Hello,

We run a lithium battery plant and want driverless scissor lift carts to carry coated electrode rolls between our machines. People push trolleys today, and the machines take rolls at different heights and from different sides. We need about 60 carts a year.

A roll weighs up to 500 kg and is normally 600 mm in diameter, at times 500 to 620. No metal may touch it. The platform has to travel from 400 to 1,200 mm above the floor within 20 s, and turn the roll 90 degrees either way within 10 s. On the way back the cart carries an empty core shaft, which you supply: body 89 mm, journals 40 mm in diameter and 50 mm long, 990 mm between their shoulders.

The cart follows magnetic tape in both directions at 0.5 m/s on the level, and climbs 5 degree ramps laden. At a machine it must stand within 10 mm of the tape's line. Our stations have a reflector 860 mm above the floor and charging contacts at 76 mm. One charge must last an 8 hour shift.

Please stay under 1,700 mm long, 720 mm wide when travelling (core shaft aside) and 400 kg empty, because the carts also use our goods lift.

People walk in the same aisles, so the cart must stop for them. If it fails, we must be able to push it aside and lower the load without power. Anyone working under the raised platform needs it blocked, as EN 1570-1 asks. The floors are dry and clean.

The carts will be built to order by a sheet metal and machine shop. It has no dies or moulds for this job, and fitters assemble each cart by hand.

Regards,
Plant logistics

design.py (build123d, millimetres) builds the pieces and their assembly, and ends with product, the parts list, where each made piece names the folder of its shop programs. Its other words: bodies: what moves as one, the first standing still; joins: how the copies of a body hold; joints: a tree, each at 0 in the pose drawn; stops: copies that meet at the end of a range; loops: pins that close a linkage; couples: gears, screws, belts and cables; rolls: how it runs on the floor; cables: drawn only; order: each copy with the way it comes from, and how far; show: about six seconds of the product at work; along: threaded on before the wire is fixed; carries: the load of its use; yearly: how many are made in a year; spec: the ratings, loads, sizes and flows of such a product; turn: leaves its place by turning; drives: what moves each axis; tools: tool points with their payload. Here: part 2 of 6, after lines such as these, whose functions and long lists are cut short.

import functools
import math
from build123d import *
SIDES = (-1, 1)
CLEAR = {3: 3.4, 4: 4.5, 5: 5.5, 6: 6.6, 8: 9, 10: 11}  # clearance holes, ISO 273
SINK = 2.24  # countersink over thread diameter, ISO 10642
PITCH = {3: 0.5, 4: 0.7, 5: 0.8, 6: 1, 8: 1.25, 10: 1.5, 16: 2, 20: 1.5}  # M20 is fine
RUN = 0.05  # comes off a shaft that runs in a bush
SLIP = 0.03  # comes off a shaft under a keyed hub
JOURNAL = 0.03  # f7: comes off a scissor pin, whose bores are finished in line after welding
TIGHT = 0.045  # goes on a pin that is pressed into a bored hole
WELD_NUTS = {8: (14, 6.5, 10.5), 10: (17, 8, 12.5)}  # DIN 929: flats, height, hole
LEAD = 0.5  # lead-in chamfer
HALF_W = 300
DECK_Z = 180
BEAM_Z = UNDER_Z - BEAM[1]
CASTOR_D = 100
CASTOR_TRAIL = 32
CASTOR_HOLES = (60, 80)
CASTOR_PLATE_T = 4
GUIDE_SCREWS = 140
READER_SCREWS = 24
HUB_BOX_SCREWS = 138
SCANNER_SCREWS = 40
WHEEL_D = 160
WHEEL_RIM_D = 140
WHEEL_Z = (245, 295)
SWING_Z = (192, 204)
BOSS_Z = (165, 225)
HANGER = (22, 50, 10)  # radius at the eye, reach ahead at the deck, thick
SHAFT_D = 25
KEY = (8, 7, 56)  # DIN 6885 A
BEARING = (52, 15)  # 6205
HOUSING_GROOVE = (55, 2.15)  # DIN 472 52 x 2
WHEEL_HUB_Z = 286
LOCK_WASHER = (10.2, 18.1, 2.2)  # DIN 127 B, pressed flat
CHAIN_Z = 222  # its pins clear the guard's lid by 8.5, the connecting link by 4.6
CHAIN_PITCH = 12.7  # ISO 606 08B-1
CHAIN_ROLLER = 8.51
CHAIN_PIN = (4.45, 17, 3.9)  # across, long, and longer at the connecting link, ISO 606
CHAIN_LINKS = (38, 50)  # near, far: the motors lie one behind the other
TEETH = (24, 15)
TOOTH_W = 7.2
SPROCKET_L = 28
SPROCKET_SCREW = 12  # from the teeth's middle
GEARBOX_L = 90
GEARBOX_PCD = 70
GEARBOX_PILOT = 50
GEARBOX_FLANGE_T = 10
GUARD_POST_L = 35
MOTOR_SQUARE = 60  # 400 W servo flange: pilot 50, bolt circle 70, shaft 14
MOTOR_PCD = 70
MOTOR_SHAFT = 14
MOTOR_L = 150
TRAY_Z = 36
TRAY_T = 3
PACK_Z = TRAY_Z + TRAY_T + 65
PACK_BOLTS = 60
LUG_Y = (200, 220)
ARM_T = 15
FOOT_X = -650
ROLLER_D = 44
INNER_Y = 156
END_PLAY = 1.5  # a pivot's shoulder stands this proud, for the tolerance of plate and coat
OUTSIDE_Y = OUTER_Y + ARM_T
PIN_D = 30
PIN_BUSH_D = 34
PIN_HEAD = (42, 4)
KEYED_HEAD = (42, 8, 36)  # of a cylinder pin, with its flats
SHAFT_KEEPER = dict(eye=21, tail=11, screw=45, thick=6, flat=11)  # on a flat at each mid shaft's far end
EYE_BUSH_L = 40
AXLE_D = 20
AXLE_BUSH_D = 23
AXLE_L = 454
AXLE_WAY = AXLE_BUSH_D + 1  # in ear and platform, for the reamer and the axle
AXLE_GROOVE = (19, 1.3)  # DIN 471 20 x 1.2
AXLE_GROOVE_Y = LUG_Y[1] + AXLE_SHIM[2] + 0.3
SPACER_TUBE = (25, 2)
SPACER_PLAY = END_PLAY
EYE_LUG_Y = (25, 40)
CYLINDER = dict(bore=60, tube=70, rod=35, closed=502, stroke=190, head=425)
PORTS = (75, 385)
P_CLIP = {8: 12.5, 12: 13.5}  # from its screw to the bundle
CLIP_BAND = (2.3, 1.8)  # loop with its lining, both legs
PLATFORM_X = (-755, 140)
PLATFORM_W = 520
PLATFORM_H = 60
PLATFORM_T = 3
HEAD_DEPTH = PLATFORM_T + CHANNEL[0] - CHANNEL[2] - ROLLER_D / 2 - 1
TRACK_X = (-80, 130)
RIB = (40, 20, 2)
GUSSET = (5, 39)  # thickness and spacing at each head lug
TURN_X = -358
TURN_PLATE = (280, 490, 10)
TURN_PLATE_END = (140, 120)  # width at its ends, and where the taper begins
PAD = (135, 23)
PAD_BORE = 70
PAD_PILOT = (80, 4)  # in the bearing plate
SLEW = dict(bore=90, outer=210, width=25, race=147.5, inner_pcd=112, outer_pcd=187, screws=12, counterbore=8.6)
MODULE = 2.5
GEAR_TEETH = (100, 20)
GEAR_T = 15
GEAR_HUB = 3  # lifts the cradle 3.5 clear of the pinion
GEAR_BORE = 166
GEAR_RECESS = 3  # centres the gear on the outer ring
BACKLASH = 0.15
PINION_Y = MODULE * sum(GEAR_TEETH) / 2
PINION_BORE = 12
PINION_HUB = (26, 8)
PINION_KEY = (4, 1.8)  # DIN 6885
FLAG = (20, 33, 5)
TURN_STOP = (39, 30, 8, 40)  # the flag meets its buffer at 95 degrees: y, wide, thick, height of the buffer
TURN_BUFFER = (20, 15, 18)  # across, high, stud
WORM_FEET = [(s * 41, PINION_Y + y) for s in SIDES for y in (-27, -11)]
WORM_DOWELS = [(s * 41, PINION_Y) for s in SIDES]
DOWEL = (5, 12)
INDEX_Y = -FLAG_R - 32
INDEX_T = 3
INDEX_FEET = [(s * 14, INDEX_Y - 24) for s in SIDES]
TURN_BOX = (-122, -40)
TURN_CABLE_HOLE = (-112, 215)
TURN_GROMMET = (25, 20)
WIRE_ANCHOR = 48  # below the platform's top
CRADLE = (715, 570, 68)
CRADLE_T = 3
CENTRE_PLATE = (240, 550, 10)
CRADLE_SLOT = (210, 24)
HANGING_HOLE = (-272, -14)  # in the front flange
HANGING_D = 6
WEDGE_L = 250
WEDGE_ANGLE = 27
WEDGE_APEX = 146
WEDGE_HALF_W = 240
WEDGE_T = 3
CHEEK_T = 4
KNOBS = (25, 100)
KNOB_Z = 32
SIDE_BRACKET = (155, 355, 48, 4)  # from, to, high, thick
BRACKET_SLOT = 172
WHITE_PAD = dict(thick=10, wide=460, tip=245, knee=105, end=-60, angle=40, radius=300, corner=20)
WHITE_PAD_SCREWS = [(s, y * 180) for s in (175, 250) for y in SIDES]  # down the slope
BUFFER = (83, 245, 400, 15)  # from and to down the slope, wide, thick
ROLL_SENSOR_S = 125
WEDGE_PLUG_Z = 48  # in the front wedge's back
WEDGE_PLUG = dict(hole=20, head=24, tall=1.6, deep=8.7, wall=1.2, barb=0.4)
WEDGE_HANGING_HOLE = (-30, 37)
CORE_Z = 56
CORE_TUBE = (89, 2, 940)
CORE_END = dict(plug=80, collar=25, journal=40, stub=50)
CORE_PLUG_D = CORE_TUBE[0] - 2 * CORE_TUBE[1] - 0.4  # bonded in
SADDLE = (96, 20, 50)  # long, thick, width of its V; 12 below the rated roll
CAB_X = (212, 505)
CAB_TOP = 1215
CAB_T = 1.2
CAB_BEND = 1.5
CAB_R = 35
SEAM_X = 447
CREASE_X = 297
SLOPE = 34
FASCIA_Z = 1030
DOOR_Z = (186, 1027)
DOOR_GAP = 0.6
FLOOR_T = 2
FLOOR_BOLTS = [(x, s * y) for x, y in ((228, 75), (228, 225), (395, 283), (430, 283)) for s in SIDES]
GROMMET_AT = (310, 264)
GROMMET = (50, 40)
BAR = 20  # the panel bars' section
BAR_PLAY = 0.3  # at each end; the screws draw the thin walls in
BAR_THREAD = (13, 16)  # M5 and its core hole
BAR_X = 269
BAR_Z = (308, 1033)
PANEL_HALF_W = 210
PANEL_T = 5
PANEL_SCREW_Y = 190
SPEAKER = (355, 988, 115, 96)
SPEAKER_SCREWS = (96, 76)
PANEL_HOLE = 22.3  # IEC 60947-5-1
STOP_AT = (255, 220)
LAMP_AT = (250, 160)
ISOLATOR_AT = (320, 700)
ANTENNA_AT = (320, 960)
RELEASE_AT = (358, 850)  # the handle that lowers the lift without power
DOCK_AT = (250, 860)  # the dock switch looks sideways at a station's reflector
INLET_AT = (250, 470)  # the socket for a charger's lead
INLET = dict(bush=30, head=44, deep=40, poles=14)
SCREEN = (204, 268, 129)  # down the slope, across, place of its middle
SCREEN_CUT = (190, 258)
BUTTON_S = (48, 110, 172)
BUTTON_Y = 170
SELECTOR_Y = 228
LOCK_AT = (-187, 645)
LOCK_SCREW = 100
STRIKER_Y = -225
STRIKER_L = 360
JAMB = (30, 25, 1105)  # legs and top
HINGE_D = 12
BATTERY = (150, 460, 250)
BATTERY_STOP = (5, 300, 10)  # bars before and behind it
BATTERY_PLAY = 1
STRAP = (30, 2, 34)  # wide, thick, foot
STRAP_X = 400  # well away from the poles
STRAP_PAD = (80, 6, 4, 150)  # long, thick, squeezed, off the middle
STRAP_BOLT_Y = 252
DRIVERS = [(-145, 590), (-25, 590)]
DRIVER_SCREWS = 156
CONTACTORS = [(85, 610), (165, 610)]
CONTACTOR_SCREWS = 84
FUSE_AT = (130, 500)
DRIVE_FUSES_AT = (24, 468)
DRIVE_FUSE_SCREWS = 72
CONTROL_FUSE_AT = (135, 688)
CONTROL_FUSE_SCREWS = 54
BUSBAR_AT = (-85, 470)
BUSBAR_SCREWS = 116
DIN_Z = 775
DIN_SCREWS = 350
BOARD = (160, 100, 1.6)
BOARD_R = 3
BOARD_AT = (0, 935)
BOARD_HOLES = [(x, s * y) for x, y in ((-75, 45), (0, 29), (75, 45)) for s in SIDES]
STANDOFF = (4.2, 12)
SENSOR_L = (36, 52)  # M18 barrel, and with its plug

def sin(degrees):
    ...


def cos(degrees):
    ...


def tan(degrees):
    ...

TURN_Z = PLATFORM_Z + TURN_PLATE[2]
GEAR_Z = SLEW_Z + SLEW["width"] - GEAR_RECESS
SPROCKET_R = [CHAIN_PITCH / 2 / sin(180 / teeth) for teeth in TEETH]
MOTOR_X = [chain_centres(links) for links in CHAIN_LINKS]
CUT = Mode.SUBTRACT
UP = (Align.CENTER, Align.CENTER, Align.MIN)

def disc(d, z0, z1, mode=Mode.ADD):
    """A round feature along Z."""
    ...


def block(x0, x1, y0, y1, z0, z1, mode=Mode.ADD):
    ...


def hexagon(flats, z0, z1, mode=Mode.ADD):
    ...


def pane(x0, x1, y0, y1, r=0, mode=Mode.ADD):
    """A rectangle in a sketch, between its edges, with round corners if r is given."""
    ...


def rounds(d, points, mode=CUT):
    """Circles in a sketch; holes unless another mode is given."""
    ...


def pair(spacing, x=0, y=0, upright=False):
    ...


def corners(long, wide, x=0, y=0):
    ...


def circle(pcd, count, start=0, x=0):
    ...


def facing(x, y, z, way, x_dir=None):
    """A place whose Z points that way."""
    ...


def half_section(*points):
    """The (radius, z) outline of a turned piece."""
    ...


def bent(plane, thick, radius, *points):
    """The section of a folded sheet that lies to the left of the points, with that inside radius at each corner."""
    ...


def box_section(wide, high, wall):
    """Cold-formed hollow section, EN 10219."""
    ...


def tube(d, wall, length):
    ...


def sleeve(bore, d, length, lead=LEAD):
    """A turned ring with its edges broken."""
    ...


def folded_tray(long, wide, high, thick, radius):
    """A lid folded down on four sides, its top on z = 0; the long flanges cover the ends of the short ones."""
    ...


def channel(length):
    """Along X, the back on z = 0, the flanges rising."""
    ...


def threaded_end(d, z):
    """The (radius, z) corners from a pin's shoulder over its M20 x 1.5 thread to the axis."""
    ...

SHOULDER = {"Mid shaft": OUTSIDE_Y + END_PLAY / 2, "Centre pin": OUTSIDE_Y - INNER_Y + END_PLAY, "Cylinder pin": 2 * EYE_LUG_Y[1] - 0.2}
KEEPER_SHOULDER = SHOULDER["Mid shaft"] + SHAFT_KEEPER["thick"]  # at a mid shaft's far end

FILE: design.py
def make_mid_shaft():
    near, far = (threaded_end(PIN_D - JOURNAL, z) for z in (SHOULDER["Mid shaft"], KEEPER_SHOULDER))
    with BuildPart() as shaft:
        revolve(half_section(*[(r, -z) for r, z in far[::-1]], *near), Axis.Z)
        block(-PIN_D, PIN_D, SHAFT_KEEPER["flat"], PIN_D, -KEEPER_SHOULDER, END_PLAY - SHOULDER["Mid shaft"], CUT)
    return shaft.part


def pin_head(d, thick):
    return [(0, -thick), (d / 2 - 1, -thick), (d / 2, 1 - thick), (d / 2, 0)]


def make_centre_pin():
    seat = (PIN_D + TIGHT) / 2
    with BuildPart() as pin:
        revolve(half_section(*pin_head(*PIN_HEAD), (seat, 0), (seat, ARM_T), ((PIN_D - JOURNAL) / 2, ARM_T), *threaded_end(PIN_D - JOURNAL, SHOULDER["Centre pin"])), Axis.Z)
    return pin.part


def make_cylinder_pin():
    d, thick, flats = KEYED_HEAD
    with BuildPart() as pin:
        revolve(half_section(*pin_head(d, thick), ((PIN_D - JOURNAL) / 2, 0), *threaded_end(PIN_D - JOURNAL, SHOULDER["Cylinder pin"])), Axis.Z)
        for s in SIDES:
            block(-d, d, *sorted((s * flats / 2, s * d)), -thick, 0, CUT)
    return pin.part


def make_end_axle():
    with BuildPart() as axle:
        Cylinder((AXLE_D - JOURNAL) / 2, AXLE_L)
        chamfer(axle.edges().filter_by(GeomType.CIRCLE), 2 * LEAD)
        for s in SIDES:
            with BuildSketch(Plane.XY.offset(s * AXLE_GROOVE_Y)):
                Circle(AXLE_D)
                Circle(AXLE_GROOVE[0] / 2, mode=CUT)
            extrude(amount=s * AXLE_GROOVE[1], mode=CUT)
    return axle.part


def make_roller():
    return sleeve(AXLE_BUSH_D, ROLLER_D, LUG_Y[1] - LUG_Y[0])


def make_short_spacer():
    return tube(*SPACER_TUBE, LUG_Y[0] - OUTSIDE_Y - SPACER_PLAY)


def make_long_spacer():
    return tube(*SPACER_TUBE, LUG_Y[0] - INNER_Y - ARM_T - SPACER_PLAY)


# ---------------------------------------------------------------- Platform and turntable

def make_platform():
    middle = sum(PLATFORM_X) / 2
    with BuildPart() as platform:
        add(folded_tray(PLATFORM_X[1] - PLATFORM_X[0], PLATFORM_W, PLATFORM_H, PLATFORM_T, 4))
        with BuildSketch():
            rounds(PAD[0] + 5, [(TURN_X - middle, 0)], Mode.ADD)
            rounds(TURN_GROMMET[0], [(TURN_X - middle + TURN_CABLE_HOLE[0], TURN_CABLE_HOLE[1])], Mode.ADD)
        extrude(amount=-PLATFORM_T, mode=CUT)
        with Locations(facing(FOOT_X - middle, PLATFORM_W / 2, -HEAD_DEPTH, (0, -1, 0))):
            disc(AXLE_WAY, 0, PLATFORM_T, CUT)  # the head axle goes in from the far side
        with Locations(facing(PLATFORM_X[1] - middle, 0, -WIRE_ANCHOR, (-1, 0, 0))):
            disc(CLEAR[4], 0, PLATFORM_T, CUT)  # for the encoder's wire
    return platform.part


def make_lug_gusset():
    """Ties a head lug to the platform's flange."""
    with BuildPart() as gusset:
        with BuildSketch() as flat:
            pane(LUG_Y[1], PLATFORM_W / 2 - PLATFORM_T, -HEAD_DEPTH, -PLATFORM_T)
            chamfer(flat.vertices().group_by(Axis.X)[-1].sort_by(Axis.Y)[-1], 6)
        extrude(amount=GUSSET[0] / 2, both=True)
    return gusset.part


def make_track():
    return channel(TRACK_X[1] - TRACK_X[0])


def rib(length):
    with BuildPart() as part:
        with BuildSketch():
            box_section(*RIB)
        extrude(amount=length)
    return part.part


def make_platform_rib():
    return rib(PLATFORM_W - 20)


def make_bearing_plate():
    (wide, long, _), (end, knee) = TURN_PLATE, TURN_PLATE_END
    half = [(end / 2, -long / 2), (wide / 2, -knee), (wide / 2, knee), (end / 2, long / 2)]
    with BuildPart() as plate:
        with BuildSketch() as flat:
            Polygon(*half, *[(-x, -y) for x, y in half], align=None)
            fillet(flat.vertices(), 20)
            Circle(PAD_PILOT[0] / 2, mode=CUT)
            rounds(CLEAR[8], circle(SLEW["inner_pcd"], SLEW["screws"]))
            rounds(5, WORM_FEET + INDEX_FEET)
            rounds(DOWEL[0], WORM_DOWELS)
            rounds(4, pair(HUB_BOX_SCREWS, *TURN_BOX, upright=True))
        extrude(amount=TURN_PLATE[2])
    return plate.part


def make_bearing_pad():
    with BuildPart() as pad:
        disc(PAD[0], 0, PAD[1])
        disc(SLEW["bore"] - RUN, PAD[1], PAD[1] + 4)  # centres the inner ring
        disc(PAD_PILOT[0] - RUN, -PAD_PILOT[1], 0)
        ends = pad.edges().group_by(Axis.Z)
        chamfer(ends[0] + ends[-1], 2 * LEAD)
        disc(PAD_BORE, -PAD_PILOT[1], PAD[1] + 4, CUT)
        with Locations(*circle(SLEW["inner_pcd"], SLEW["screws"])):
            disc(CLEAR[8], 0, PAD[1], CUT)
    return pad.part


def gear_outline(teeth):
    """Involute teeth of 20 degrees, 2.25 modules deep, a tooth on +x."""
    pitch = MODULE * teeth / 2
    base, root, tip = pitch * cos(20), pitch - 1.25 * MODULE, pitch + MODULE
    involute = lambda r: math.degrees(math.sqrt(r * r - base * base) / base - math.acos(base / r))
    half = lambda r: 90 / teeth - math.degrees(BACKLASH / 2 / pitch) + involute(pitch) - involute(max(r, base))
    point = lambda r, angle: Vector(r * cos(angle), r * sin(angle))
    start = max(base, root + 0.25 * MODULE)
    flank = [(r, half(r)) for r in (start, (start + tip) / 2, tip)]
    foot = half(start) + math.degrees(0.2 * MODULE / root)
    edges = []
    for k in range(teeth):
        at = 360 * k / teeth
        rise, fall = ([point(r, at + s * angle) for r, angle in flank] for s in SIDES)
        edges += [Edge.make_line(point(root, at - foot), rise[0]), Edge.make_three_point_arc(*rise), Edge.make_line(rise[2], fall[2]), Edge.make_three_point_arc(*fall[::-1]),
                  Edge.make_line(fall[0], point(root, at + foot)), Edge.make_line(point(root, at + foot), point(root, at + 360 / teeth - foot))]
    return Face(Wire(edges))


CRADLE_SCREWS = [(x, s * y) for x, y in circle(SLEW["outer_pcd"], 12, 15)[1:5] for s in SIDES]


def make_ring_gear():
    with BuildPart() as gear:
        extrude(gear_outline(GEAR_TEETH[0]), amount=GEAR_T, dir=(0, 0, 1))
        disc(SLEW["outer"], GEAR_T, GEAR_T + GEAR_HUB)
        with BuildSketch():
            Circle(GEAR_BORE / 2)
            rounds(8, circle(SLEW["outer_pcd"], SLEW["screws"]) + CRADLE_SCREWS, Mode.ADD)
        extrude(amount=GEAR_T + GEAR_HUB, mode=CUT)
        seat = (SLEW["outer"] + RUN) / 2
        revolve(half_section((0, 0), (seat + LEAD, 0), (seat, LEAD), (seat, GEAR_RECESS), (0, GEAR_RECESS)), Axis.Z, mode=CUT)
    return gear.part


def make_pinion():
    with BuildPart() as pinion:
        extrude(gear_outline(GEAR_TEETH[1]), amount=GEAR_T - 1, dir=(0, 0, 1))
        disc(PINION_HUB[0], -PINION_HUB[1], 0)
        disc(PINION_BORE, -PINION_HUB[1], GEAR_T, CUT)
        block(0, PINION_BORE / 2 + PINION_KEY[1], -PINION_KEY[0] / 2, PINION_KEY[0] / 2, -PINION_HUB[1], GEAR_T, CUT)
        with Locations(facing(0, 0, -PINION_HUB[1] / 2, (0, 1, 0))):
            disc(4, 0, PINION_HUB[0], CUT)  # M4 for the set screw
    return pinion.part


def make_index_bracket():
    with BuildPart() as bracket:
        extrude(bent(Plane.YZ, INDEX_T, 4, (INDEX_Y - 34, 0), (INDEX_Y, 0), (INDEX_Y, 56)), amount=22, both=True)
        with Locations(*INDEX_FEET):
            disc(CLEAR[5], 0, INDEX_T, CUT)
        with Locations(facing(0, INDEX_Y, 40, (0, -1, 0))):
            disc(18.5, 0, INDEX_T, CUT)
    return bracket.part


def make_turn_stop():
    """Stands on the platform against the bearing plate's edge."""
    _, wide, thick, high = TURN_STOP
    with BuildPart() as stop:
        with BuildSketch() as flat:
            pane(-wide / 2, wide / 2, -TURN_PLATE[2], high + TURN_BUFFER[0] / 2 + 2)
            fillet(flat.vertices().group_by(Axis.Y)[-1], 6)
            rounds(6, [(0, high)])
        extrude(amount=thick)
    return stop.part


# ---------------------------------------------------------------- Cradle

def make_cradle_tray():
    with BuildPart() as tray:
        add(folded_tray(*CRADLE, CRADLE_T, 4))
        with BuildSketch():
            SlotOverall(*CRADLE_SLOT)
            rounds(20, CRADLE_SCREWS, Mode.ADD)
        extrude(amount=-CRADLE_T, mode=CUT)
        with Locations(facing(CRADLE[0] / 2, *HANGING_HOLE, (-1, 0, 0))):
            disc(HANGING_D, 0, CRADLE_T, CUT)
    return tray.part


def make_centre_plate():
    with BuildPart() as plate:
        with BuildSketch():
            RectangleRounded(*CENTRE_PLATE[:2], 15)
            SlotOverall(*CRADLE_SLOT, mode=CUT)
            for s in SIDES:
                pane(-35, 35, s * 175, s * 255, 15, CUT)  # saves weight
        extrude(amount=CENTRE_PLATE[2])
        with Locations(*[(x, y, CENTRE_PLATE[2]) for x, y in CRADLE_SCREWS]):
            CounterSinkHole(CLEAR[8] / 2, 8 * SINK / 2, counter_sink_angle=90)
    return plate.part


def make_side_bracket():
    x0, x1, high, thick = SIDE_BRACKET
    half = (x1 - x0) / 2 - 3
    with BuildPart() as bracket:
        with BuildSketch() as flat:
            pane(-half, half, 0, high)
            fillet(flat.vertices().group_by(Axis.Y)[-1], 6)
            with Locations((0, KNOB_Z)):
                SlotOverall(BRACKET_SLOT, CLEAR[10], mode=CUT)
        extrude(amount=thick)
    return bracket.part


def make_index_flag():
    with BuildPart() as flag:
        with BuildSketch():
            Rectangle(*FLAG[:2], align=(Align.CENTER, Align.MAX))
        extrude(amount=FLAG[2])
    return flag.part


# A wedge's own place: X from its back toward the V, Z up from the tray.
WEDGE_TIP_Z = WEDGE_APEX - WEDGE_L * tan(WEDGE_ANGLE)
WEDGE_SLOPE = Plane((0, 0, WEDGE_APEX), (cos(WEDGE_ANGLE), 0, -sin(WEDGE_ANGLE)), (sin(WEDGE_ANGLE), 0, cos(WEDGE_ANGLE)))


def wedge_sheet():
    with BuildPart() as sheet:
        extrude(bent(Plane.XZ, WEDGE_T, 4, (WEDGE_L, WEDGE_TIP_Z), (0, WEDGE_APEX), (0, 0)), amount=WEDGE_HALF_W - CHEEK_T, both=True)
    return sheet.part


def make_front_wedge():
    with BuildPart() as wedge:
        add(wedge_sheet())
        with BuildSketch(WEDGE_SLOPE):
            rounds(CLEAR[5], WHITE_PAD_SCREWS, Mode.ADD)
        extrude(amount=-WEDGE_T, mode=CUT)
        with BuildSketch(Plane.YZ):
            rounds(WEDGE_PLUG["hole"], [(0, WEDGE_PLUG_Z)], Mode.ADD)
            rounds(8, [WEDGE_HANGING_HOLE], Mode.ADD)
        extrude(amount=WEDGE_T, mode=CUT)
    return wedge.part


def make_rear_wedge():
    with BuildPart() as wedge:
        add(wedge_sheet())
        with BuildSketch(WEDGE_SLOPE):
            rounds(18.5, [(ROLL_SENSOR_S, 0)], Mode.ADD)
        extrude(amount=-WEDGE_T, mode=CUT)
    return wedge.part


def make_wedge_cheek():
    with BuildPart() as cheek:
        with BuildSketch() as flat:
            Polygon((0, 0), (WEDGE_L, 0), (WEDGE_L, WEDGE_TIP_Z), (0, WEDGE_APEX), align=None)
            fillet(flat.vertices().sort_by(Axis.Y)[-1], 4 + WEDGE_T)
            rounds(WELD_NUTS[10][2], [(x, KNOB_Z) for x in KNOBS])
        extrude(amount=CHEEK_T)
    return cheek.part


def make_wedge_rib():
    return rib(2 * (WEDGE_HALF_W - CHEEK_T))


def make_white_pad():
    pad = WHITE_PAD
    tip, knee = ((x, WEDGE_APEX - x * tan(WEDGE_ANGLE)) for x in (pad["tip"], pad["knee"]))
    end = (pad["end"], knee[1] + (pad["knee"] - pad["end"]) * tan(pad["angle"]))
    with BuildPart() as part:
        extrude(bent(Plane.XZ, pad["thick"], pad["radius"], end, knee, tip), amount=pad["wide"] / 2, both=True)
        fillet(part.faces().sort_by(Axis.X)[0].edges().sort_by(SortBy.LENGTH)[:2], pad["corner"])
        with Locations(*[WEDGE_SLOPE.location * Pos(s, y, pad["thick"]) for s, y in WHITE_PAD_SCREWS]):
            CounterSinkHole(CLEAR[5] / 2, 5 * SINK / 2, pad["thick"], 90)
    return part.part


def make_buffer_pad():
    with BuildPart() as pad:
        with BuildSketch():
            pane(*BUFFER[:2], -BUFFER[2] / 2, BUFFER[2] / 2, 6)  # its lower half, where the roll lies
            rounds(34, [(ROLL_SENSOR_S, 0)])  # the roll sensor looks through
        extrude(amount=BUFFER[3])
    return pad.part


def make_saddle():
    """Rubber, so that the shaft doesn't slide along it in a stop."""
    long, thick, mouth = SADDLE
    apex = CORE_Z - CORE_TUBE[0] / 2 / sin(60)
    top = apex + mouth / 2 * tan(30)
    right = [(long / 2, 0), (long / 2, top), (mouth / 2, top)]
    with BuildPart() as saddle:
        with BuildSketch():
            Polygon(*right, (0, apex), *[(-x, y) for x, y in right[::-1]], align=None)
        extrude(amount=thick)
    return saddle.part


def make_core_tube():
    return tube(*CORE_TUBE)


def make_core_end():
    end, d = CORE_END, CORE_TUBE[0]
    with BuildPart() as part:
        disc(CORE_PLUG_D, -end["plug"], 0)
        disc(d, 0, end["collar"])
        disc(end["journal"], end["collar"], end["collar"] + end["stub"])
        edges = part.edges().filter_by(GeomType.CIRCLE).group_by(Axis.Z)
        chamfer(edges[0] + edges[-1] + edges[-2].sort_by(SortBy.RADIUS)[-1:], 2)
    return part.part


# ---------------------------------------------------------------- Cabinet

CONSOLE = Plane((CREASE_X, 0, CAB_TOP), (cos(SLOPE), 0, -sin(SLOPE)), (sin(SLOPE), 0, cos(SLOPE)))
BUTTONS = [(s, side * BUTTON_Y) for side in SIDES for s in BUTTON_S]
SELECTORS = [(s, SELECTOR_Y) for s in BUTTON_S]


def under_console(x):
    """Height of the sloping console's underside."""
    return CAB_TOP - (x - CREASE_X) * tan(SLOPE) - CAB_T / cos(SLOPE)


def front_shell(start, z0, z1):
    """The cabinet's front with its two round corners."""
    with BuildPart() as shell:
        section = bent(Plane.XY.offset(z0), CAB_T, CAB_R - CAB_T, (start, -HALF_W), (CAB_X[1], -HALF_W), (CAB_X[1], HALF_W), (start, HALF_W))
        extrude(section, amount=z1 - z0, dir=(0, 0, 1))
    return shell.part


def above_console(end):
    """What the console cuts off the side walls, up to x = end."""
    return Face(Wire.make_polygon([(CREASE_X - 10, 0, under_console(CREASE_X - 10)), (end, 0, under_console(end)), (end, 0, CAB_TOP + 10), (CREASE_X - 10, 0, CAB_TOP + 10)]))


def make_cabinet_body():
    with BuildPart() as body:
        section = bent(Plane.XY.offset(DECK_Z), CAB_T, CAB_BEND, (SEAM_X, HALF_W), (CAB_X[0], HALF_W), (CAB_X[0], -HALF_W), (SEAM_X, -HALF_W))
        extrude(section, amount=CAB_TOP - CAB_T - DECK_Z, dir=(0, 0, 1))
        extrude(above_console(SEAM_X), amount=HALF_W, both=True, mode=CUT)
        with BuildSketch(Plane.XZ):  # near wall
            rounds(CLEAR[5], [(BAR_X, z) for z in BAR_Z], Mode.ADD)
            rounds(78, [SPEAKER[:2]], Mode.ADD)
            rounds(CLEAR[4], corners(*SPEAKER_SCREWS, *SPEAKER[:2]), Mode.ADD)
        extrude(amount=HALF_W, mode=CUT)
        with BuildSketch(Plane.XZ):  # far wall
            rounds(CLEAR[5], [(BAR_X, z) for z in BAR_Z], Mode.ADD)
            rounds(PANEL_HOLE, [ISOLATOR_AT, ANTENNA_AT, RELEASE_AT], Mode.ADD)
            rounds(18.5, [DOCK_AT], Mode.ADD)
            rounds(INLET["bush"] + 0.5, [INLET_AT], Mode.ADD)
        extrude(amount=-HALF_W, mode=CUT)
    return body.part


def make_cabinet_floor():
    with BuildPart() as floor:
        with BuildSketch():
            pane(CAB_X[0] + CAB_T, SEAM_X, CAB_T - HALF_W, HALF_W - CAB_T, CAB_BEND + 1)
            rounds(CLEAR[6], FLOOR_BOLTS + pair(2 * STRAP_BOLT_Y, STRAP_X, upright=True))
            rounds(GROMMET[0], pair(2 * GROMMET_AT[1], GROMMET_AT[0], upright=True))
        extrude(amount=FLOOR_T)
    return floor.part


def make_console():
    long = (CAB_X[1] - CREASE_X) / cos(SLOPE) - CAB_T * tan(SLOPE) / 2
    corner = CAB_R / cos(SLOPE)
    with BuildPart() as console:
        section = bent(Plane.XZ, CAB_T, CAB_BEND, (CREASE_X + long * cos(SLOPE), CAB_TOP - long * sin(SLOPE)), (CREASE_X, CAB_TOP), (CAB_X[0], CAB_TOP))
        extrude(section, amount=HALF_W, both=True)
        with BuildSketch(CONSOLE):
            for s in SIDES:
                pane(long - corner, long + 1, s * (HALF_W - CAB_R), s * (HALF_W + 1))
                with Locations((long - corner, s * (HALF_W - CAB_R))):
                    Ellipse(corner, CAB_R, mode=CUT)  # round when seen from above
            with Locations((SCREEN[2], 0)):
                RectangleRounded(*SCREEN_CUT, 2)
            rounds(PANEL_HOLE, BUTTONS + SELECTORS, Mode.ADD)
        extrude(amount=-CAB_T, mode=CUT)
        with Locations(*pair(2 * STOP_AT[1], STOP_AT[0], upright=True), LAMP_AT):
            disc(PANEL_HOLE, CAB_TOP - CAB_T, CAB_TOP, CUT)
    return console.part


def make_fascia():
    centre, top = CAB_X[1] - CAB_R, under_console(SEAM_X) + 5
    with BuildPart() as fascia:
        add(front_shell(SEAM_X, FASCIA_Z, top))
        extrude(above_console(centre), amount=HALF_W, both=True, mode=CUT)
        block(centre, CAB_X[1], CAB_R - HALF_W, HALF_W - CAB_R, under_console(CAB_X[1]), top, CUT)
        for s in SIDES:  # the upper edge follows the console round each corner
            stations = []
            for angle in range(0, 91, 15):
                low = under_console(centre + CAB_R * sin(angle))
                outline = [(CAB_R - 5, low), (CAB_R + 5, low), (CAB_R + 5, top + 1), (CAB_R - 5, top + 1)]
                stations.append(Face(Wire.make_polygon([(centre + r * sin(angle), s * (HALF_W - CAB_R + r * cos(angle)), z) for r, z in outline])))
            loft(stations, mode=CUT)
    return fascia.part


def make_door():
    with BuildPart() as door:
        add(front_shell(SEAM_X + DOOR_GAP, *DOOR_Z))
        with BuildSketch(Plane.YZ.offset(CAB_X[1])):
            rounds(PANEL_HOLE, [LOCK_AT], Mode.ADD)
            rounds(CLEAR[5], [(LOCK_AT[0], LOCK_AT[1] - LOCK_SCREW)], Mode.ADD)
        extrude(amount=-CAB_T, mode=CUT)
    return door.part


def make_striker():
    with BuildPart() as striker:
        extrude(bent(Plane.XY, FLOOR_T, 3, (SEAM_X - 45, CAB_T - HALF_W), (SEAM_X - 1, CAB_T - HALF_W), (SEAM_X - 1, STRIKER_Y)), amount=STRIKER_L / 2, both=True)
    return striker.part


def make_hinge_jamb():
    """Stiffens the far wall's edge behind the hinges."""
    x, y, foot = SEAM_X - 1, HALF_W - CAB_T, DECK_Z + FLOOR_T
    with BuildPart() as jamb:
        extrude(bent(Plane.XY.offset(foot), FLOOR_T, 3, (x, y - JAMB[1]), (x, y), (x - JAMB[0], y)), amount=JAMB[2] - foot, dir=(0, 0, 1))
    return jamb.part


def make_panel_bar():
    half = HALF_W - CAB_T - BAR_PLAY
    with BuildPart() as bar:
        Box(BAR, BAR, 2 * half)
        for s in SIDES:
            with Locations(facing(0, 0, s * half, (0, 0, -s))):
                disc(5, 0, BAR_THREAD[0], CUT)
                disc(5 - PITCH[5], 0, BAR_THREAD[1], CUT)
            with Locations(facing(0, 0, s * PANEL_SCREW_Y, (1, 0, 0))):
                Hole(5 / 2)
    return bar.part


PANEL_TAPS = dict(drivers=[p for y, z in DRIVERS for p in pair(DRIVER_SCREWS, y, z, True)], contactors=[p for y, z in CONTACTORS for p in pair(CONTACTOR_SCREWS, y, z, True)],
                  bars=[p for y, z in (FUSE_AT, BUSBAR_AT) for p in pair(BUSBAR_SCREWS, y, z)] + pair(DRIVE_FUSE_SCREWS, *DRIVE_FUSES_AT) + pair(CONTROL_FUSE_SCREWS, *CONTROL_FUSE_AT),
                  rail=pair(DIN_SCREWS, y=DIN_Z))


def make_electrical_plate():
    with BuildPart() as plate:
        with BuildSketch():
            pane(-PANEL_HALF_W, PANEL_HALF_W, BAR_Z[0] - BAR / 2, BAR_Z[1] + BAR / 2, 5)
            pane(35 - PANEL_HALF_W, PANEL_HALF_W - 35, BAR_Z[0] + 20, 440, 10, CUT)
            for s in SIDES:
                pane(s * 95, s * (PANEL_HALF_W - 25), 830, BAR_Z[1] - 25, 10, CUT)
            rounds(CLEAR[5], [p for z in BAR_Z for p in pair(2 * PANEL_SCREW_Y, y=z)])
            rounds(4, sum(PANEL_TAPS.values(), []))
            rounds(STANDOFF[0], [(BOARD_AT[0] + y, BOARD_AT[1] + z) for y, z in BOARD_HOLES])
        extrude(amount=PANEL_T)
    return plate.part


def make_battery_strap():
    wide, thick, foot = STRAP
    y, high = BATTERY[1] / 2 + BATTERY_PLAY, BATTERY[2] + STRAP_PAD[2]
    with BuildPart() as strap:
        extrude(bent(Plane.YZ, thick, 3, (-y - thick - foot, 0), (-y, 0), (-y, high), (y, high), (y, 0), (y + thick + foot, 0)), amount=wide / 2, both=True)
        with Locations(*pair(2 * STRAP_BOLT_Y, upright=True)):
            disc(CLEAR[6], 0, thick, CUT)
    return strap.part


def make_strap_pad():
    with BuildPart() as pad:
        with BuildSketch():
            RectangleRounded(STRAP[0], STRAP_PAD[0], 3)
        extrude(amount=STRAP_PAD[1])
    return pad.part


def make_battery_stop():
    with BuildPart() as bar:
        Box(*BATTERY_STOP, align=UP)
    return bar.part


def make_controller_board():
    with BuildPart() as board:
        with BuildSketch():
            RectangleRounded(*BOARD[:2], BOARD_R)
            rounds(3.2, BOARD_HOLES)
        extrude(amount=BOARD[2])
    return board.part


# ---------------------------------------------------------------- Standard parts

def shank(d, length):
    """A screw's shank with its chamfered tip."""
    return Solid.revolve(half_section((0, 0), (d / 2, 0), (d / 2, 0.1 * d - length), (0.4 * d, -length), (0, -length)), 360, Axis.Z)


@functools.cache
def make_cap_screw(d, length):
    """ISO 4762."""
    head, key = {3: (5.5, 2.5), 4: (7, 3), 5: (8.5, 4), 6: (10, 5), 8: (13, 6)}[d]
    with BuildPart() as screw:
        disc(head, 0, d)
        chamfer(screw.edges().group_by(Axis.Z)[-1], d / 10)
        hexagon(key, 0.45 * d, d, CUT)
        add(shank(d, length))
    return screw.part


@functools.cache
def make_button_screw(d, length):
    """ISO 7380."""
    head, high, key = {4: (7.6, 2.2, 2.5), 5: (9.5, 2.75, 3), 6: (10.5, 3.3, 4)}[d]
    with BuildPart() as screw:
        disc(head, 0, high)
        fillet(screw.edges().group_by(Axis.Z)[-1], 0.85 * high)
        hexagon(key, 0.3 * high, high, CUT)
        add(shank(d, length))
    return screw.part


@functools.cache
def make_sunk_screw(d, length):
    """ISO 10642."""
    with BuildPart() as screw:
        revolve(half_section((0, 0), (d * SINK / 2, 0), (0, -d * SINK / 2)), Axis.Z)
        add(shank(d, length))
        hexagon({4: 2.5, 5: 3, 8: 5}[d], -0.4 * d, 0, CUT)
    return screw.part


@functools.cache
def make_hex_bolt(d, length):
    """ISO 4017."""
    with BuildPart() as bolt:
        hexagon({5: 8, 6: 10, 8: 13, 10: 16}[d], 0, {5: 3.5, 6: 4, 8: 5.3, 10: 6.4}[d])
        add(shank(d, length))
    return bolt.part


def make_set_screw(d, length):
    """ISO 4026."""
    with BuildPart() as screw:
        add(shank(d, length))
        hexagon(d / 2, -d / 2, 0, CUT)
    return screw.part


def make_thin_nut(d, flats, thick):
    with BuildPart() as nut:
        hexagon(flats, 0, thick)
        disc(d, 0, thick, CUT)
    return nut.part


@functools.cache
def make_lock_nut(d):
    """ISO 7040."""
    flats, body, high = {4: (7, 3.2, 5), 5: (8, 4.7, 6.2), 16: (24, 14.8, 19.6), 20: (30, 18, 24)}[d]
    r, edge = flats / 2, flats / 15
    with BuildPart() as nut:
        hexagon(flats, 0, body)
        revolve(half_section((0, 0), (r, 0), (1.2 * r, edge), (1.2 * r, body - edge), (r, body), (0, body)), Axis.Z, mode=Mode.INTERSECT)
        revolve(half_section((0, body), (r - edge / 2, body), (r - edge / 2, high - edge), (r - 1.5 * edge, high), (0, high)), Axis.Z)
        disc(d, 0, high, CUT)
    return nut.part


@functools.cache
def make_weld_nut(d):
    """DIN 929, its pilot below z = 0."""
    flats, high, hole = WELD_NUTS[d]
    with BuildPart() as nut:
        hexagon(flats, 0, high)
        disc(hole - 0.1, -1, 0)
        disc(d, -1, high, CUT)
    return nut.part


def make_lock_washer():
    with BuildPart() as washer:
        add(make_washer(*LOCK_WASHER))
        block(0, LOCK_WASHER[1], -0.25, 0.25, 0, LOCK_WASHER[2], CUT)
    return washer.part


def make_guard_post():
    with BuildPart() as post:
        hexagon(8, 0, GUARD_POST_L)
        add(shank(5, 8))
        disc(5, GUARD_POST_L - 10, GUARD_POST_L, CUT)
    return post.part


def make_p_clip(d):
    """Its screw lies on Z, the bundle along X at +y."""
    loop, legs = CLIP_BAND
    with BuildPart() as clip:
        with BuildSketch():
            with Locations((0, P_CLIP[d] / 2 - 3)):
                RectangleRounded(12, P_CLIP[d] + 6, 3)
            Circle(5.3 / 2, mode=CUT)
        extrude(amount=legs)
        with Locations(facing(0, P_CLIP[d], d / 2 + loop, (1, 0, 0))):
            disc(d + 2 * loop, -7.2, 7.2)
            disc(d, -7.2, 7.2, CUT)
    return clip.part


def make_washer(bore, d, thick):
    return tube(d, (d - bore) / 2, thick)


def make_standoff():
    return make_washer(3, *STANDOFF)


def make_plain_bush(length):
    return sleeve(AXLE_D, AXLE_BUSH_D, length, 0.3)


def make_eye_bush():
    return sleeve(PIN_D, PIN_BUSH_D, EYE_BUSH_L)


def make_dowel():
    """ISO 2338."""
    with BuildPart() as pin:
        disc(DOWEL[0], 0, DOWEL[1])
        chamfer(pin.edges().filter_by(GeomType.CIRCLE), LEAD)
    return pin.part


def make_buffer_stud():
    d, _, stud = TURN_BUFFER
    with BuildPart() as part:
        disc(d - 2, 0, 1.5)
        add(shank(6, stud))
    return part.part


def make_turn_buffer():
    d, high, _ = TURN_BUFFER
    with BuildPart() as rubber:
        Cone(d / 2, 0.42 * d, high, align=UP)
        fillet(rubber.edges().group_by(Axis.Z)[-1], 1.2)
        disc(d - 2, 0, 1.5, CUT)
    return rubber.part


def make_flanged_bush():
    with BuildPart() as bush:
        disc(PIN_BUSH_D, -14, 0)
        chamfer(bush.edges().group_by(Axis.Z)[0], LEAD)
        disc(42, 0, 2)
        disc(PIN_D, -14, 2, CUT)
    return bush.part


def make_shaft_circlip():
    """DIN 471 20 x 1.2."""
    with BuildPart() as ring:
        with BuildSketch():
            rounds(23.2, [(0, 0.5)], Mode.ADD)
            pane(-5.8, 5.8, -13, -7, 1)
            Circle(AXLE_GROOVE[0] / 2, mode=CUT)
            pane(-1.8, 1.8, -14, 0, mode=CUT)
            rounds(2, pair(7.6, y=-11))
        extrude(amount=1.2)
    return ring.part


def make_bore_circlip():
    """DIN 472 52 x 2."""
    with BuildPart() as ring:
        with BuildSketch():
            Circle(HOUSING_GROOVE[0] / 2)
            rounds(47.5, [(0, -0.9)])
            pane(-9.5, 9.5, -25.5, -19.5, 1)
            pane(-3.8, 3.8, -28, 0, mode=CUT)
            rounds(2.5, pair(13.3, y=-22.3))
        extrude(amount=2)
    return ring.part


def make_bearing_inner_ring():
    return sleeve(SHAFT_D, 33.6, BEARING[1], 0.6)

def make_bearing_outer_ring():
    return sleeve(34.2, *BEARING, 0.6)


def make_wheel_key():
    with BuildPart() as key:
        with BuildSketch():
            SlotOverall(KEY[2], KEY[0])
        extrude(amount=KEY[1])
    return key.part


def make_shoulder_screw():
    """ISO 7379 20 x 80, M16."""
    long = BOSS_Z[1] - BOSS_Z[0] + 2 * HANGER[2]
    with BuildPart() as screw:
        disc(AXLE_D - RUN, 0, long)
        disc(30, long, long + 14)
        chamfer(screw.edges().group_by(Axis.Z)[-1], 1.2)
        hexagon(10, long + 5, long + 14, CUT)
        disc(13.2, -4.8, 0)
        disc(16, -22, -4.8)
    return screw.part


def make_grommet(hole, bore, sheet):
    with BuildPart() as grommet:
        disc(hole + 0.45 * (hole - bore), -2.2, sheet + 2.2)
        disc(bore, -2.2, sheet + 2.2, CUT)
        fillet(grommet.edges().filter_by(GeomType.CIRCLE), 0.6)
        add(tube(2 * hole, hole / 2, sheet), mode=CUT)
    return grommet.part


def make_hole_plug():
    """Its fingers snap behind the sheet."""
    hole, head, tall, deep, wall, barb = WEDGE_PLUG.values()
    r = hole / 2
    with BuildPart() as plug:
        disc(head, 0, tall)
        fillet(plug.edges().group_by(Axis.Z)[-1], 1)
        revolve(half_section((r - wall, 0), (r, 0), (r, -WEDGE_T), (r + barb, -WEDGE_T - barb), (r - barb, -deep), (r - wall, -deep)), Axis.Z)
        with PolarLocations(0, 6):
            block(0, hole, -1, 1, -deep, -1, CUT)
    return plug.part


def make_star_knob():
    """DIN 6336, 50 across, with an M10 x 20 stud."""
    with BuildPart() as knob:
        with BuildSketch(Plane.XY.offset(17)) as star:
            Circle(25)
            rounds(15, circle(56, 7))
            fillet(star.vertices(), 3)
        extrude(amount=17)
        with Locations((0, 0, -11)):
            Sphere(45, mode=Mode.INTERSECT)
        disc(18, 0, 17)
        add(shank(10, 20))
    return knob.part


def make_slew_inner_ring():
    race, half = SLEW["race"] / 2, SLEW["width"] / 2
    with BuildPart() as ring:
        revolve(half_section((SLEW["bore"] / 2, 0), (race - 0.25, 0), (race - 0.25, half - 7), (race + 6.75, half), (race - 0.25, half + 7), (race - 0.25, 2 * half), (SLEW["bore"] / 2, 2 * half)), Axis.Z)
        with Locations(*circle(SLEW["inner_pcd"], SLEW["screws"])):
            disc(8, 0, 2 * half, CUT)
    return ring.part


def make_slew_outer_ring():
    race, half = SLEW["race"] / 2, SLEW["width"] / 2
    with BuildPart() as ring:
        revolve(half_section((SLEW["outer"] / 2, 0), (race + 0.25, 0), (race + 0.25, half - 6.7), (race + 6.95, half), (race + 0.25, half + 6.7), (race + 0.25, 2 * half), (SLEW["outer"] / 2, 2 * half)), Axis.Z)
        with Locations(*circle(SLEW["outer_pcd"], SLEW["screws"])):
            disc(CLEAR[8], 0, 2 * half, CUT)
            disc(14, 0, SLEW["counterbore"], CUT)
    return ring.part


def hinge_half():
    """Half of a weld-on flag hinge, from the joint along Z, its flag toward +x."""
    with BuildPart() as half:
        disc(HINGE_D, 0, 30)
        fillet(half.edges().group_by(Axis.Z)[-1], 3)
        block(DOOR_GAP, 18, -HINGE_D / 2, 3 - HINGE_D / 2, 1, 26)
    return half.part


def make_hinge_pin():
    with BuildPart() as half:
        add(hinge_half())
        disc(7, -22, 0)
        chamfer(half.edges().group_by(Axis.Z)[0], 1)
    return half.part


def make_hinge_cap():
    with BuildPart() as half:
        add(hinge_half())
        disc(7.2, 0, 23, CUT)
    return half.part


# ---------------------------------------------------------------- Running gear, bought

CASTOR_AXLE = facing(-CASTOR_TRAIL, 0, CASTOR_D / 2 - BEAM_Z, (0, 1, 0))


def make_castor_plate():
    with BuildPart() as plate:
        with BuildSketch():
            RectangleRounded(85, 100, 8)
            rounds(CLEAR[8], corners(*CASTOR_HOLES))
        extrude(amount=-CASTOR_PLATE_T)
        disc(70, -10, -CASTOR_PLATE_T)
        disc(14, -20.2, -10)  # king pin
        disc(24, -23, -20.2)
    return plate.part


def make_castor_fork():
    axle = CASTOR_AXLE.position
    with BuildPart() as fork:
        extrude(bent(Plane.YZ, 4, 4, (26, axle.Z - 15), (26, -16), (-26, -16), (-26, axle.Z - 15)), amount=60, both=True)
        with BuildSketch(Plane.XZ):
            Polygon((-35, -16), (axle.X - 13, axle.Z), (axle.X + 9, axle.Z - 9), (35, -28), (35, -16), align=None)
            rounds(26, [(axle.X, axle.Z)], Mode.ADD)
        extrude(amount=30, both=True, mode=Mode.INTERSECT)
        disc(70, -16, -10.05)
        disc(14.2, -20, -10, CUT)
        with Locations(CASTOR_AXLE):
            disc(12, -32, 32)
            disc(18, 26, 31)
            disc(18, -31, -26)
    return fork.part


def make_castor_wheel():
    with BuildPart() as wheel:
        disc(CASTOR_D, -20, 20)
        fillet(wheel.edges().filter_by(GeomType.CIRCLE), 4)
        disc(72, 10, 20, CUT)
        disc(72, -20, -10, CUT)
        disc(32, -21.8, 21.8)
        disc(12.1, -22, 22, CUT)
    return wheel.part


def keyed_bore(bore, key, depth):
    """A hub's bore with its DIN 6885 keyway toward +x."""
    with BuildSketch() as section:
        Circle(bore / 2)
        pane(0, bore / 2 + depth, -key / 2, key / 2)
    return section.sketch


def make_wheel_centre():
    rim, (z0, z1), hub = WHEEL_RIM_D / 2, WHEEL_Z, CHAIN_Z - TOOTH_W / 2 + SPROCKET_L
    with BuildPart() as wheel:
        revolve(half_section((0, hub), (24, hub), (24, WHEEL_HUB_Z - 9), (rim - 6, WHEEL_HUB_Z - 6), (rim - 5, z0), (rim, z0), (rim, z1), (rim - 8, z1), (rim - 14, WHEEL_HUB_Z), (0, WHEEL_HUB_Z)), Axis.Z)
        extrude(keyed_bore(SHAFT_D, KEY[0], 3.3), amount=z1, mode=CUT)
    return wheel.part


def make_tyre():
    with BuildPart() as tyre:
        disc(WHEEL_D, *WHEEL_Z)
        fillet(tyre.edges().filter_by(GeomType.CIRCLE), 4)
        disc(WHEEL_RIM_D, *WHEEL_Z, CUT)
    return tyre.part


def sprocket(teeth, hub, bore):
    """08B-1, the teeth about z = 0 with a gap on +x, the hub toward +z."""
    pitch, seat = CHAIN_PITCH / 2 / sin(180 / teeth), CHAIN_ROLLER / 2 + 0.05
    with BuildPart() as part:
        with BuildSketch():
            Circle(pitch + 2.5)
            with PolarLocations(pitch, teeth):
                Circle(seat, mode=CUT)
                Polygon((-seat * sin(30), -seat * cos(30)), (6, -seat * cos(30) - (6 + seat * sin(30)) * tan(30)), (6, seat * cos(30) + (6 + seat * sin(30)) * tan(30)), (-seat * sin(30), seat * cos(30)), align=None, mode=CUT)
        extrude(amount=TOOTH_W / 2, both=True)
        disc(hub, 0, SPROCKET_L - TOOTH_W / 2)
        extrude(bore, amount=SPROCKET_L, both=True, mode=CUT)
    return part.part


def make_wheel_sprocket():
    return sprocket(TEETH[0], 60, keyed_bore(SHAFT_D, KEY[0], 3.3))


def make_motor_sprocket():
    with BuildPart() as part:
        add(sprocket(TEETH[1], 45, keyed_bore(MOTOR_SHAFT, 5, 2.3)))
        with Locations(facing(0, 0, SPROCKET_SCREW, (1, 0, 0))):
            disc(6, 0, 25, CUT)  # set screw on the key
    return part.part


CHAIN_LEAN = [math.degrees(math.asin((SPROCKET_R[0] - SPROCKET_R[1]) / centres)) for centres in MOTOR_X]
CHAIN_RUN = [centres * cos(angle) / CHAIN_PITCH for centres, angle in zip(MOTOR_X, CHAIN_LEAN)]  # in pitches
WHEEL_PHASE = [90 - angle for angle in CHAIN_LEAN]
MOTOR_PHASE = [phase - (math.ceil(run) - run) * 360 / TEETH[1] for phase, run in zip(WHEEL_PHASE, CHAIN_RUN)]


def chain_pin(k, n):
    """Where pin n of the near (0) or far (1) chain lies, clockwise from the top of the wheel's sprocket."""
    slope, run, phase = CHAIN_LEAN[k], CHAIN_RUN[k], WHEEL_PHASE[k]
    wrap = TEETH[1] * (0.5 - slope / 180)
    on_wheel = lambda angle: Vector(SPROCKET_R[0], 0).rotate(Axis.Z, angle)
    on_motor = lambda angle: Vector(MOTOR_X[k], 0) + Vector(SPROCKET_R[1], 0).rotate(Axis.Z, angle)
    if n < run:
        return on_wheel(phase) + Vector(n * CHAIN_PITCH, 0).rotate(Axis.Z, -slope)
    if n < run + wrap:
        return on_motor(phase - (n - run) * 360 / TEETH[1])
    if n < 2 * run + wrap:
        return on_motor(-phase) - Vector((n - run - wrap) * CHAIN_PITCH, 0).rotate(Axis.Z, slope)
    return on_wheel(phase + (CHAIN_LINKS[k] - n) * 360 / TEETH[0])


def roller_chain(k):
    pins, (d, long, joiner) = [chain_pin(k, n) for n in range(CHAIN_LINKS[k])], CHAIN_PIN
    with BuildPart() as chain:
        with BuildSketch(Plane.XY.offset(3.9), Plane.XY.offset(-7.2)):
            for a, b in zip(pins, pins[1:] + pins[:1]):
                with Locations(Location((a + b) / 2, math.degrees(math.atan2(b.Y - a.Y, b.X - a.X)))):
                    Rectangle(CHAIN_PITCH, 9)
            rounds(11.8, pins, Mode.ADD)
        extrude(amount=3.3)
        with Locations(*pins):
            disc(CHAIN_ROLLER, -3.9, 3.9)
            disc(d, -long / 2, long / 2)
        with Locations(*pins[2:4]):
            disc(d, long / 2, long / 2 + joiner)  # the connecting link, its clip outward
    return chain.part


def make_chain():
    return roller_chain(0)


def make_long_chain():
    return roller_chain(1)


HUB_SCREW = facing(11, 3, -77, (0, 1, 0))


def make_gearbox():
    """The output flange lies on z = 0."""
    with BuildPart() as case:
        with BuildSketch(Plane.XY.offset(-GEARBOX_L)):
            RectangleRounded(MOTOR_SQUARE, MOTOR_SQUARE, 4)
        extrude(amount=25)
        with BuildSketch():
            RectangleRounded(MOTOR_SQUARE, MOTOR_SQUARE, 4)
            rounds(CLEAR[5], circle(GEARBOX_PCD, 4, 45))
        extrude(amount=-GEARBOX_FLANGE_T)
        disc(MOTOR_SQUARE - 0.5, 25 - GEARBOX_L, 0)
        disc(GEARBOX_PILOT, 0, 3)
        revolve(half_section((0, -GEARBOX_L), (25, -GEARBOX_L), (25, -86), (19, -86), (19, -68), (13, -68), (13, -50), (16, -50), (16, -40), (22, -40), (22, -12), (10.05, -12), (10.05, 3), (0, 3)), Axis.Z, mode=CUT)
        with Locations(*circle(MOTOR_PCD, 4, 45)):
            disc(5, -GEARBOX_L, 13 - GEARBOX_L, CUT)
        with Locations(HUB_SCREW):
            disc(8, 0, MOTOR_SQUARE, CUT)  # the key reaches the clamping screw here
    return case.part


def make_gearbox_output():
    end = CHAIN_Z + TOOTH_W / 2 - SWING_Z[0]
    with BuildPart() as shaft:
        disc(43.8, -39.9, -12.1)  # planet carrier
        disc(20, -12.1, end - SPROCKET_L)
        disc(MOTOR_SHAFT, end - SPROCKET_L, end)
        chamfer(shaft.edges().group_by(Axis.Z)[-1], LEAD)
        block(4, MOTOR_SHAFT / 2 + 2, -2.5, 2.5, end - SPROCKET_L + 2, end - 3)  # key 5
    return shaft.part


def make_gearbox_input():
    with BuildPart() as hub:
        disc(34, -85, -69)
        disc(25.9, -69, -49.9)
        disc(31.8, -49.9, -40.1)
        disc(MOTOR_SHAFT, -85, -58, CUT)
        block(0, 17, -0.6, 0.6, -85, -69, CUT)  # slit
        with Locations(HUB_SCREW):
            disc(7.4, 0, 17, CUT)
            disc(CLEAR[4], -3, 0, CUT)
            disc(4, -20, -3, CUT)
    return hub.part


MOTOR_PLUGS = (-40, -130)  # power and brake, encoder
MOTOR_PLUG = (28, 18, 22)


def make_drive_motor():
    """The flange lies on z = 0; brake and encoder sit in the rear half."""
    with BuildPart() as case:
        with BuildSketch() as section:
            Rectangle(MOTOR_SQUARE, MOTOR_SQUARE)
            chamfer(section.vertices(), 19)
        extrude(amount=-MOTOR_L)
        with BuildSketch():
            RectangleRounded(MOTOR_SQUARE, MOTOR_SQUARE, 4)
            rounds(CLEAR[5], circle(MOTOR_PCD, 4, 45))
        extrude(amount=-8)
        disc(49.95, 0, 3)
        with Locations(*[(0, (MOTOR_SQUARE + MOTOR_PLUG[1]) / 2, z) for z in MOTOR_PLUGS]):
            Box(*MOTOR_PLUG)
        disc(MOTOR_SHAFT + 0.1, -12, 3, CUT)
        disc(30.2, -90, -12, CUT)
    return case.part


def make_motor_rotor():
    with BuildPart() as rotor:
        disc(30, -89.9, -12.1)
        disc(MOTOR_SHAFT, -12.1, 30)
        chamfer(rotor.edges().group_by(Axis.Z)[-1], LEAD)
    return rotor.part


# ---------------------------------------------------------------- Hydraulics, bought

PORT_D = 13.16  # G 1/4
PORT_Y = CYLINDER["tube"] / 2 + 8
PACK = dict(block=(100, 44, 120), motor=80, tank=100, end=150)
PACK_PORTS = [(30, 0, PACK["block"][2]), (0, 110, PACK_Z - TRAY_Z - TRAY_T + PACK["tank"] / 2 + 4)]  # pressure, drain
PUMP_POLES = [(34, y, 125) for y in (-102, -78)]
ELBOW = (11, 46)  # the outlet's height and reach


def cylinder_eye():
    with BuildPart() as eye:
        with Locations(facing(0, 0, 0, (0, 1, 0))):
            disc(50, 1 - EYE_LUG_Y[0], EYE_LUG_Y[0] - 1)
            disc(PIN_BUSH_D, -EYE_LUG_Y[0], EYE_LUG_Y[0], CUT)
        chamfer(eye.edges().filter_by(GeomType.CIRCLE), 2 * LEAD)
    return eye.part


def make_cylinder_barrel():
    """Along X from the foot pin."""
    c = CYLINDER
    with BuildPart() as barrel:
        with Locations(facing(0, 0, 0, (1, 0, 0))):
            disc(46, 18, 32)
            disc(c["tube"], 32, c["head"] - 25)
            disc(c["tube"] + 8, c["head"] - 25, c["head"])  # gland with guide ring and wiper
        add(cylinder_eye())
        with Locations(*[facing(x, 0, 0, (0, -1, 0)) for x in PORTS]):
            disc(24, 0, PORT_Y)
            disc(PORT_D, 0, PORT_Y, CUT)
        with Locations(facing(0, 0, 0, (1, 0, 0))):
            disc(c["bore"], PORTS[0] - 10, PORTS[1] + 10, CUT)
            disc(c["rod"] + 0.1, PORTS[1], c["head"], CUT)
    return barrel.part


def make_cylinder_rod():
    """Along X up to the head pin."""
    c = CYLINDER
    piston = PORTS[0] - 10 - c["closed"]
    with BuildPart() as rod:
        with Locations(facing(0, 0, 0, (1, 0, 0))):
            disc(c["rod"], piston, -17)
            disc(c["bore"] - 0.1, piston + 18, piston + 58)  # piston with its seal
            disc(45, piston + 58, PORTS[1] + 10 - c["closed"] - c["stroke"])  # stop sleeve
        add(cylinder_eye())
    return rod.part


def make_hose_elbow():
    """A G 1/4 elbow with the hose's swivel nut and ferrule, leaving along X."""
    high, reach = ELBOW
    with BuildPart() as elbow:
        disc(PORT_D, -10, 0)
        hexagon(19, 0, 2 * high - 1)
        with Locations(facing(0, 0, high, (1, 0, 0))):
            disc(13, 0, 14)
            disc(19, 14, 26)
            disc(16, 26, reach)
            disc(6, 0, reach, CUT)
        disc(6, -10, high + 3, CUT)
    return elbow.part


PACK_AXIS = facing(0, 0, PACK_Z - TRAY_Z - TRAY_T, (0, 1, 0))


def make_pump_block():
    """Gear pump with relief, check, throttle and lowering valves."""
    long, wide, high = PACK["block"]
    with BuildPart() as pump:
        Box(long, wide, high, align=UP)
        with Locations(*pair(PACK_BOLTS)):
            disc(10, 0, 20, CUT)
        with Locations(PACK_PORTS[0]):
            disc(PORT_D, -14, 0, CUT)
        with Locations(PACK_AXIS):
            disc(50, -wide / 2, 5 - wide / 2, CUT)  # the motor's pilot
            disc(60, wide / 2, wide / 2 + 10)  # spigot for the tank
        with Locations(facing(long / 2, 0, 80, (1, 0, 0))):
            disc(34, 0, 42)  # the lowering valve's coil
            disc(14, 42, 54)  # its release, for a pull cable
        with Locations(facing(long / 2, 0, 30, (1, 0, 0))):
            hexagon(22, 0, 20)  # relief valve
    return pump.part


def make_pump_motor():
    with BuildPart() as motor:
        with Locations(PACK_AXIS):
            disc(PACK["motor"], -PACK["end"], -PACK["block"][1] / 2)
        fillet(motor.edges().group_by(Axis.Y)[0], 6)
        with Locations(PACK_AXIS):
            disc(50, -PACK["end"] / 2, 5 - PACK["block"][1] / 2)
        with BuildSketch(Plane.XY.offset(PACK_AXIS.position.Z)):
            pane(-22, 22, -118, -62, 8)  # start solenoid
        extrude(amount=84)
        fillet(motor.edges().group_by(Axis.Z)[-1], 5)
        with Locations(*[facing(*end, (-1, 0, 0)) for end in PUMP_POLES]):
            disc(12, 0, 14)
    return motor.part


def make_oil_tank():
    with BuildPart() as tank:
        with Locations(PACK_AXIS):
            disc(PACK["tank"], PACK["block"][1] / 2, PACK["end"])
        fillet(tank.edges().group_by(Axis.Y)[-1], 10)
        with Locations(PACK_AXIS):
            disc(60, 0, PACK["block"][1] / 2 + 10, CUT)
        with Locations(PACK_PORTS[1], Vector(PACK_PORTS[1]) - (0, 55, 0)):
            disc(26, -12, 0)
        with Locations(Vector(PACK_PORTS[1]) - (0, 55, 0)):
            disc(30, 0, 14)  # filler and breather
        with Locations(PACK_PORTS[1]):
            disc(PORT_D, -14, 0, CUT)
    return tank.part


# ---------------------------------------------------------------- Sensors and the cradle's drive, bought

WORM_AXIS = (PINION_Y + 28, 27)
WORM_END = 142


def make_turn_motor():
    """About the cradle's axis, standing on z = 0."""
    with BuildPart() as case:
        with BuildSketch():
            pane(-48, 48, PINION_Y - 33, PINION_Y + 6, 4)
            rounds(CLEAR[5], WORM_FEET)
            rounds(DOWEL[0] + SLIP, WORM_DOWELS)
        extrude(amount=4)
        with BuildSketch():
            pane(-32, 32, PINION_Y - 35, PINION_Y + 55, 6)
        extrude(amount=36)
        with Locations(facing(32, *WORM_AXIS, (1, 0, 0))):
            disc(30, 0, 6)
            disc(52, 6, WORM_END - 32)
        with Locations((0, PINION_Y)):
            disc(46.2, 6, 32, CUT)
            disc(17.1, 32, 36, CUT)
    return case.part


def make_turn_motor_shaft():
    seat, end = GEAR_Z - TURN_Z + LEAD - PINION_HUB[1], GEAR_Z - TURN_Z + GEAR_T - 1
    with BuildPart() as shaft:
        disc(46, 6.1, 31.9)  # worm wheel
        disc(17, 31.9, seat)
        disc(PINION_BORE - SLIP, seat, end)
        chamfer(shaft.edges().group_by(Axis.Z)[-1], LEAD)
        block(3, PINION_BORE / 2 + 1.5, SLIP - 2, 2 - SLIP, seat, end - 2)  # key 4
    return shaft.part


def make_barrel_sensor():
    """M18 x 1, from its face along Z, with its M12 plug."""
    with BuildPart() as sensor:
        disc(18, 0, SENSOR_L[0])
        chamfer(sensor.edges().filter_by(GeomType.CIRCLE), LEAD)
        disc(14, *SENSOR_L)
    return sensor.part


def make_guide_sensor():
    with BuildPart() as sensor:
        with BuildSketch():
            RectangleRounded(180, 45, 3)
            rounds(CLEAR[4], pair(GUIDE_SCREWS))
        extrude(amount=17)
        disc(12, -12, 0)  # plug
    return sensor.part


def make_station_reader():
    """Its flange lies on z = 0, and it looks along -Y at the floor."""
    with BuildPart() as reader:
        with BuildSketch():
            pane(-18, 18, -53, 8, 3)
            rounds(CLEAR[4], pair(READER_SCREWS))
        extrude(amount=5)
        with BuildSketch():
            pane(-18, 18, -53, -9, 3)
        extrude(amount=36)
        with Locations((0, -25)):
            disc(14, 36, 52)  # plug
    return reader.part


def make_scanner():
    """It hangs from z = 0."""
    with BuildPart() as scanner:
        with BuildSketch():
            RectangleRounded(55, 55, 5)
        extrude(amount=-24)
        revolve(half_section((0, -24), (25, -24), (22, -52), (19, -55), (0, -55)), Axis.Z)
        with Locations(*pair(SCANNER_SCREWS, upright=True)):
            disc(4, -9, 0, CUT)
    return scanner.part
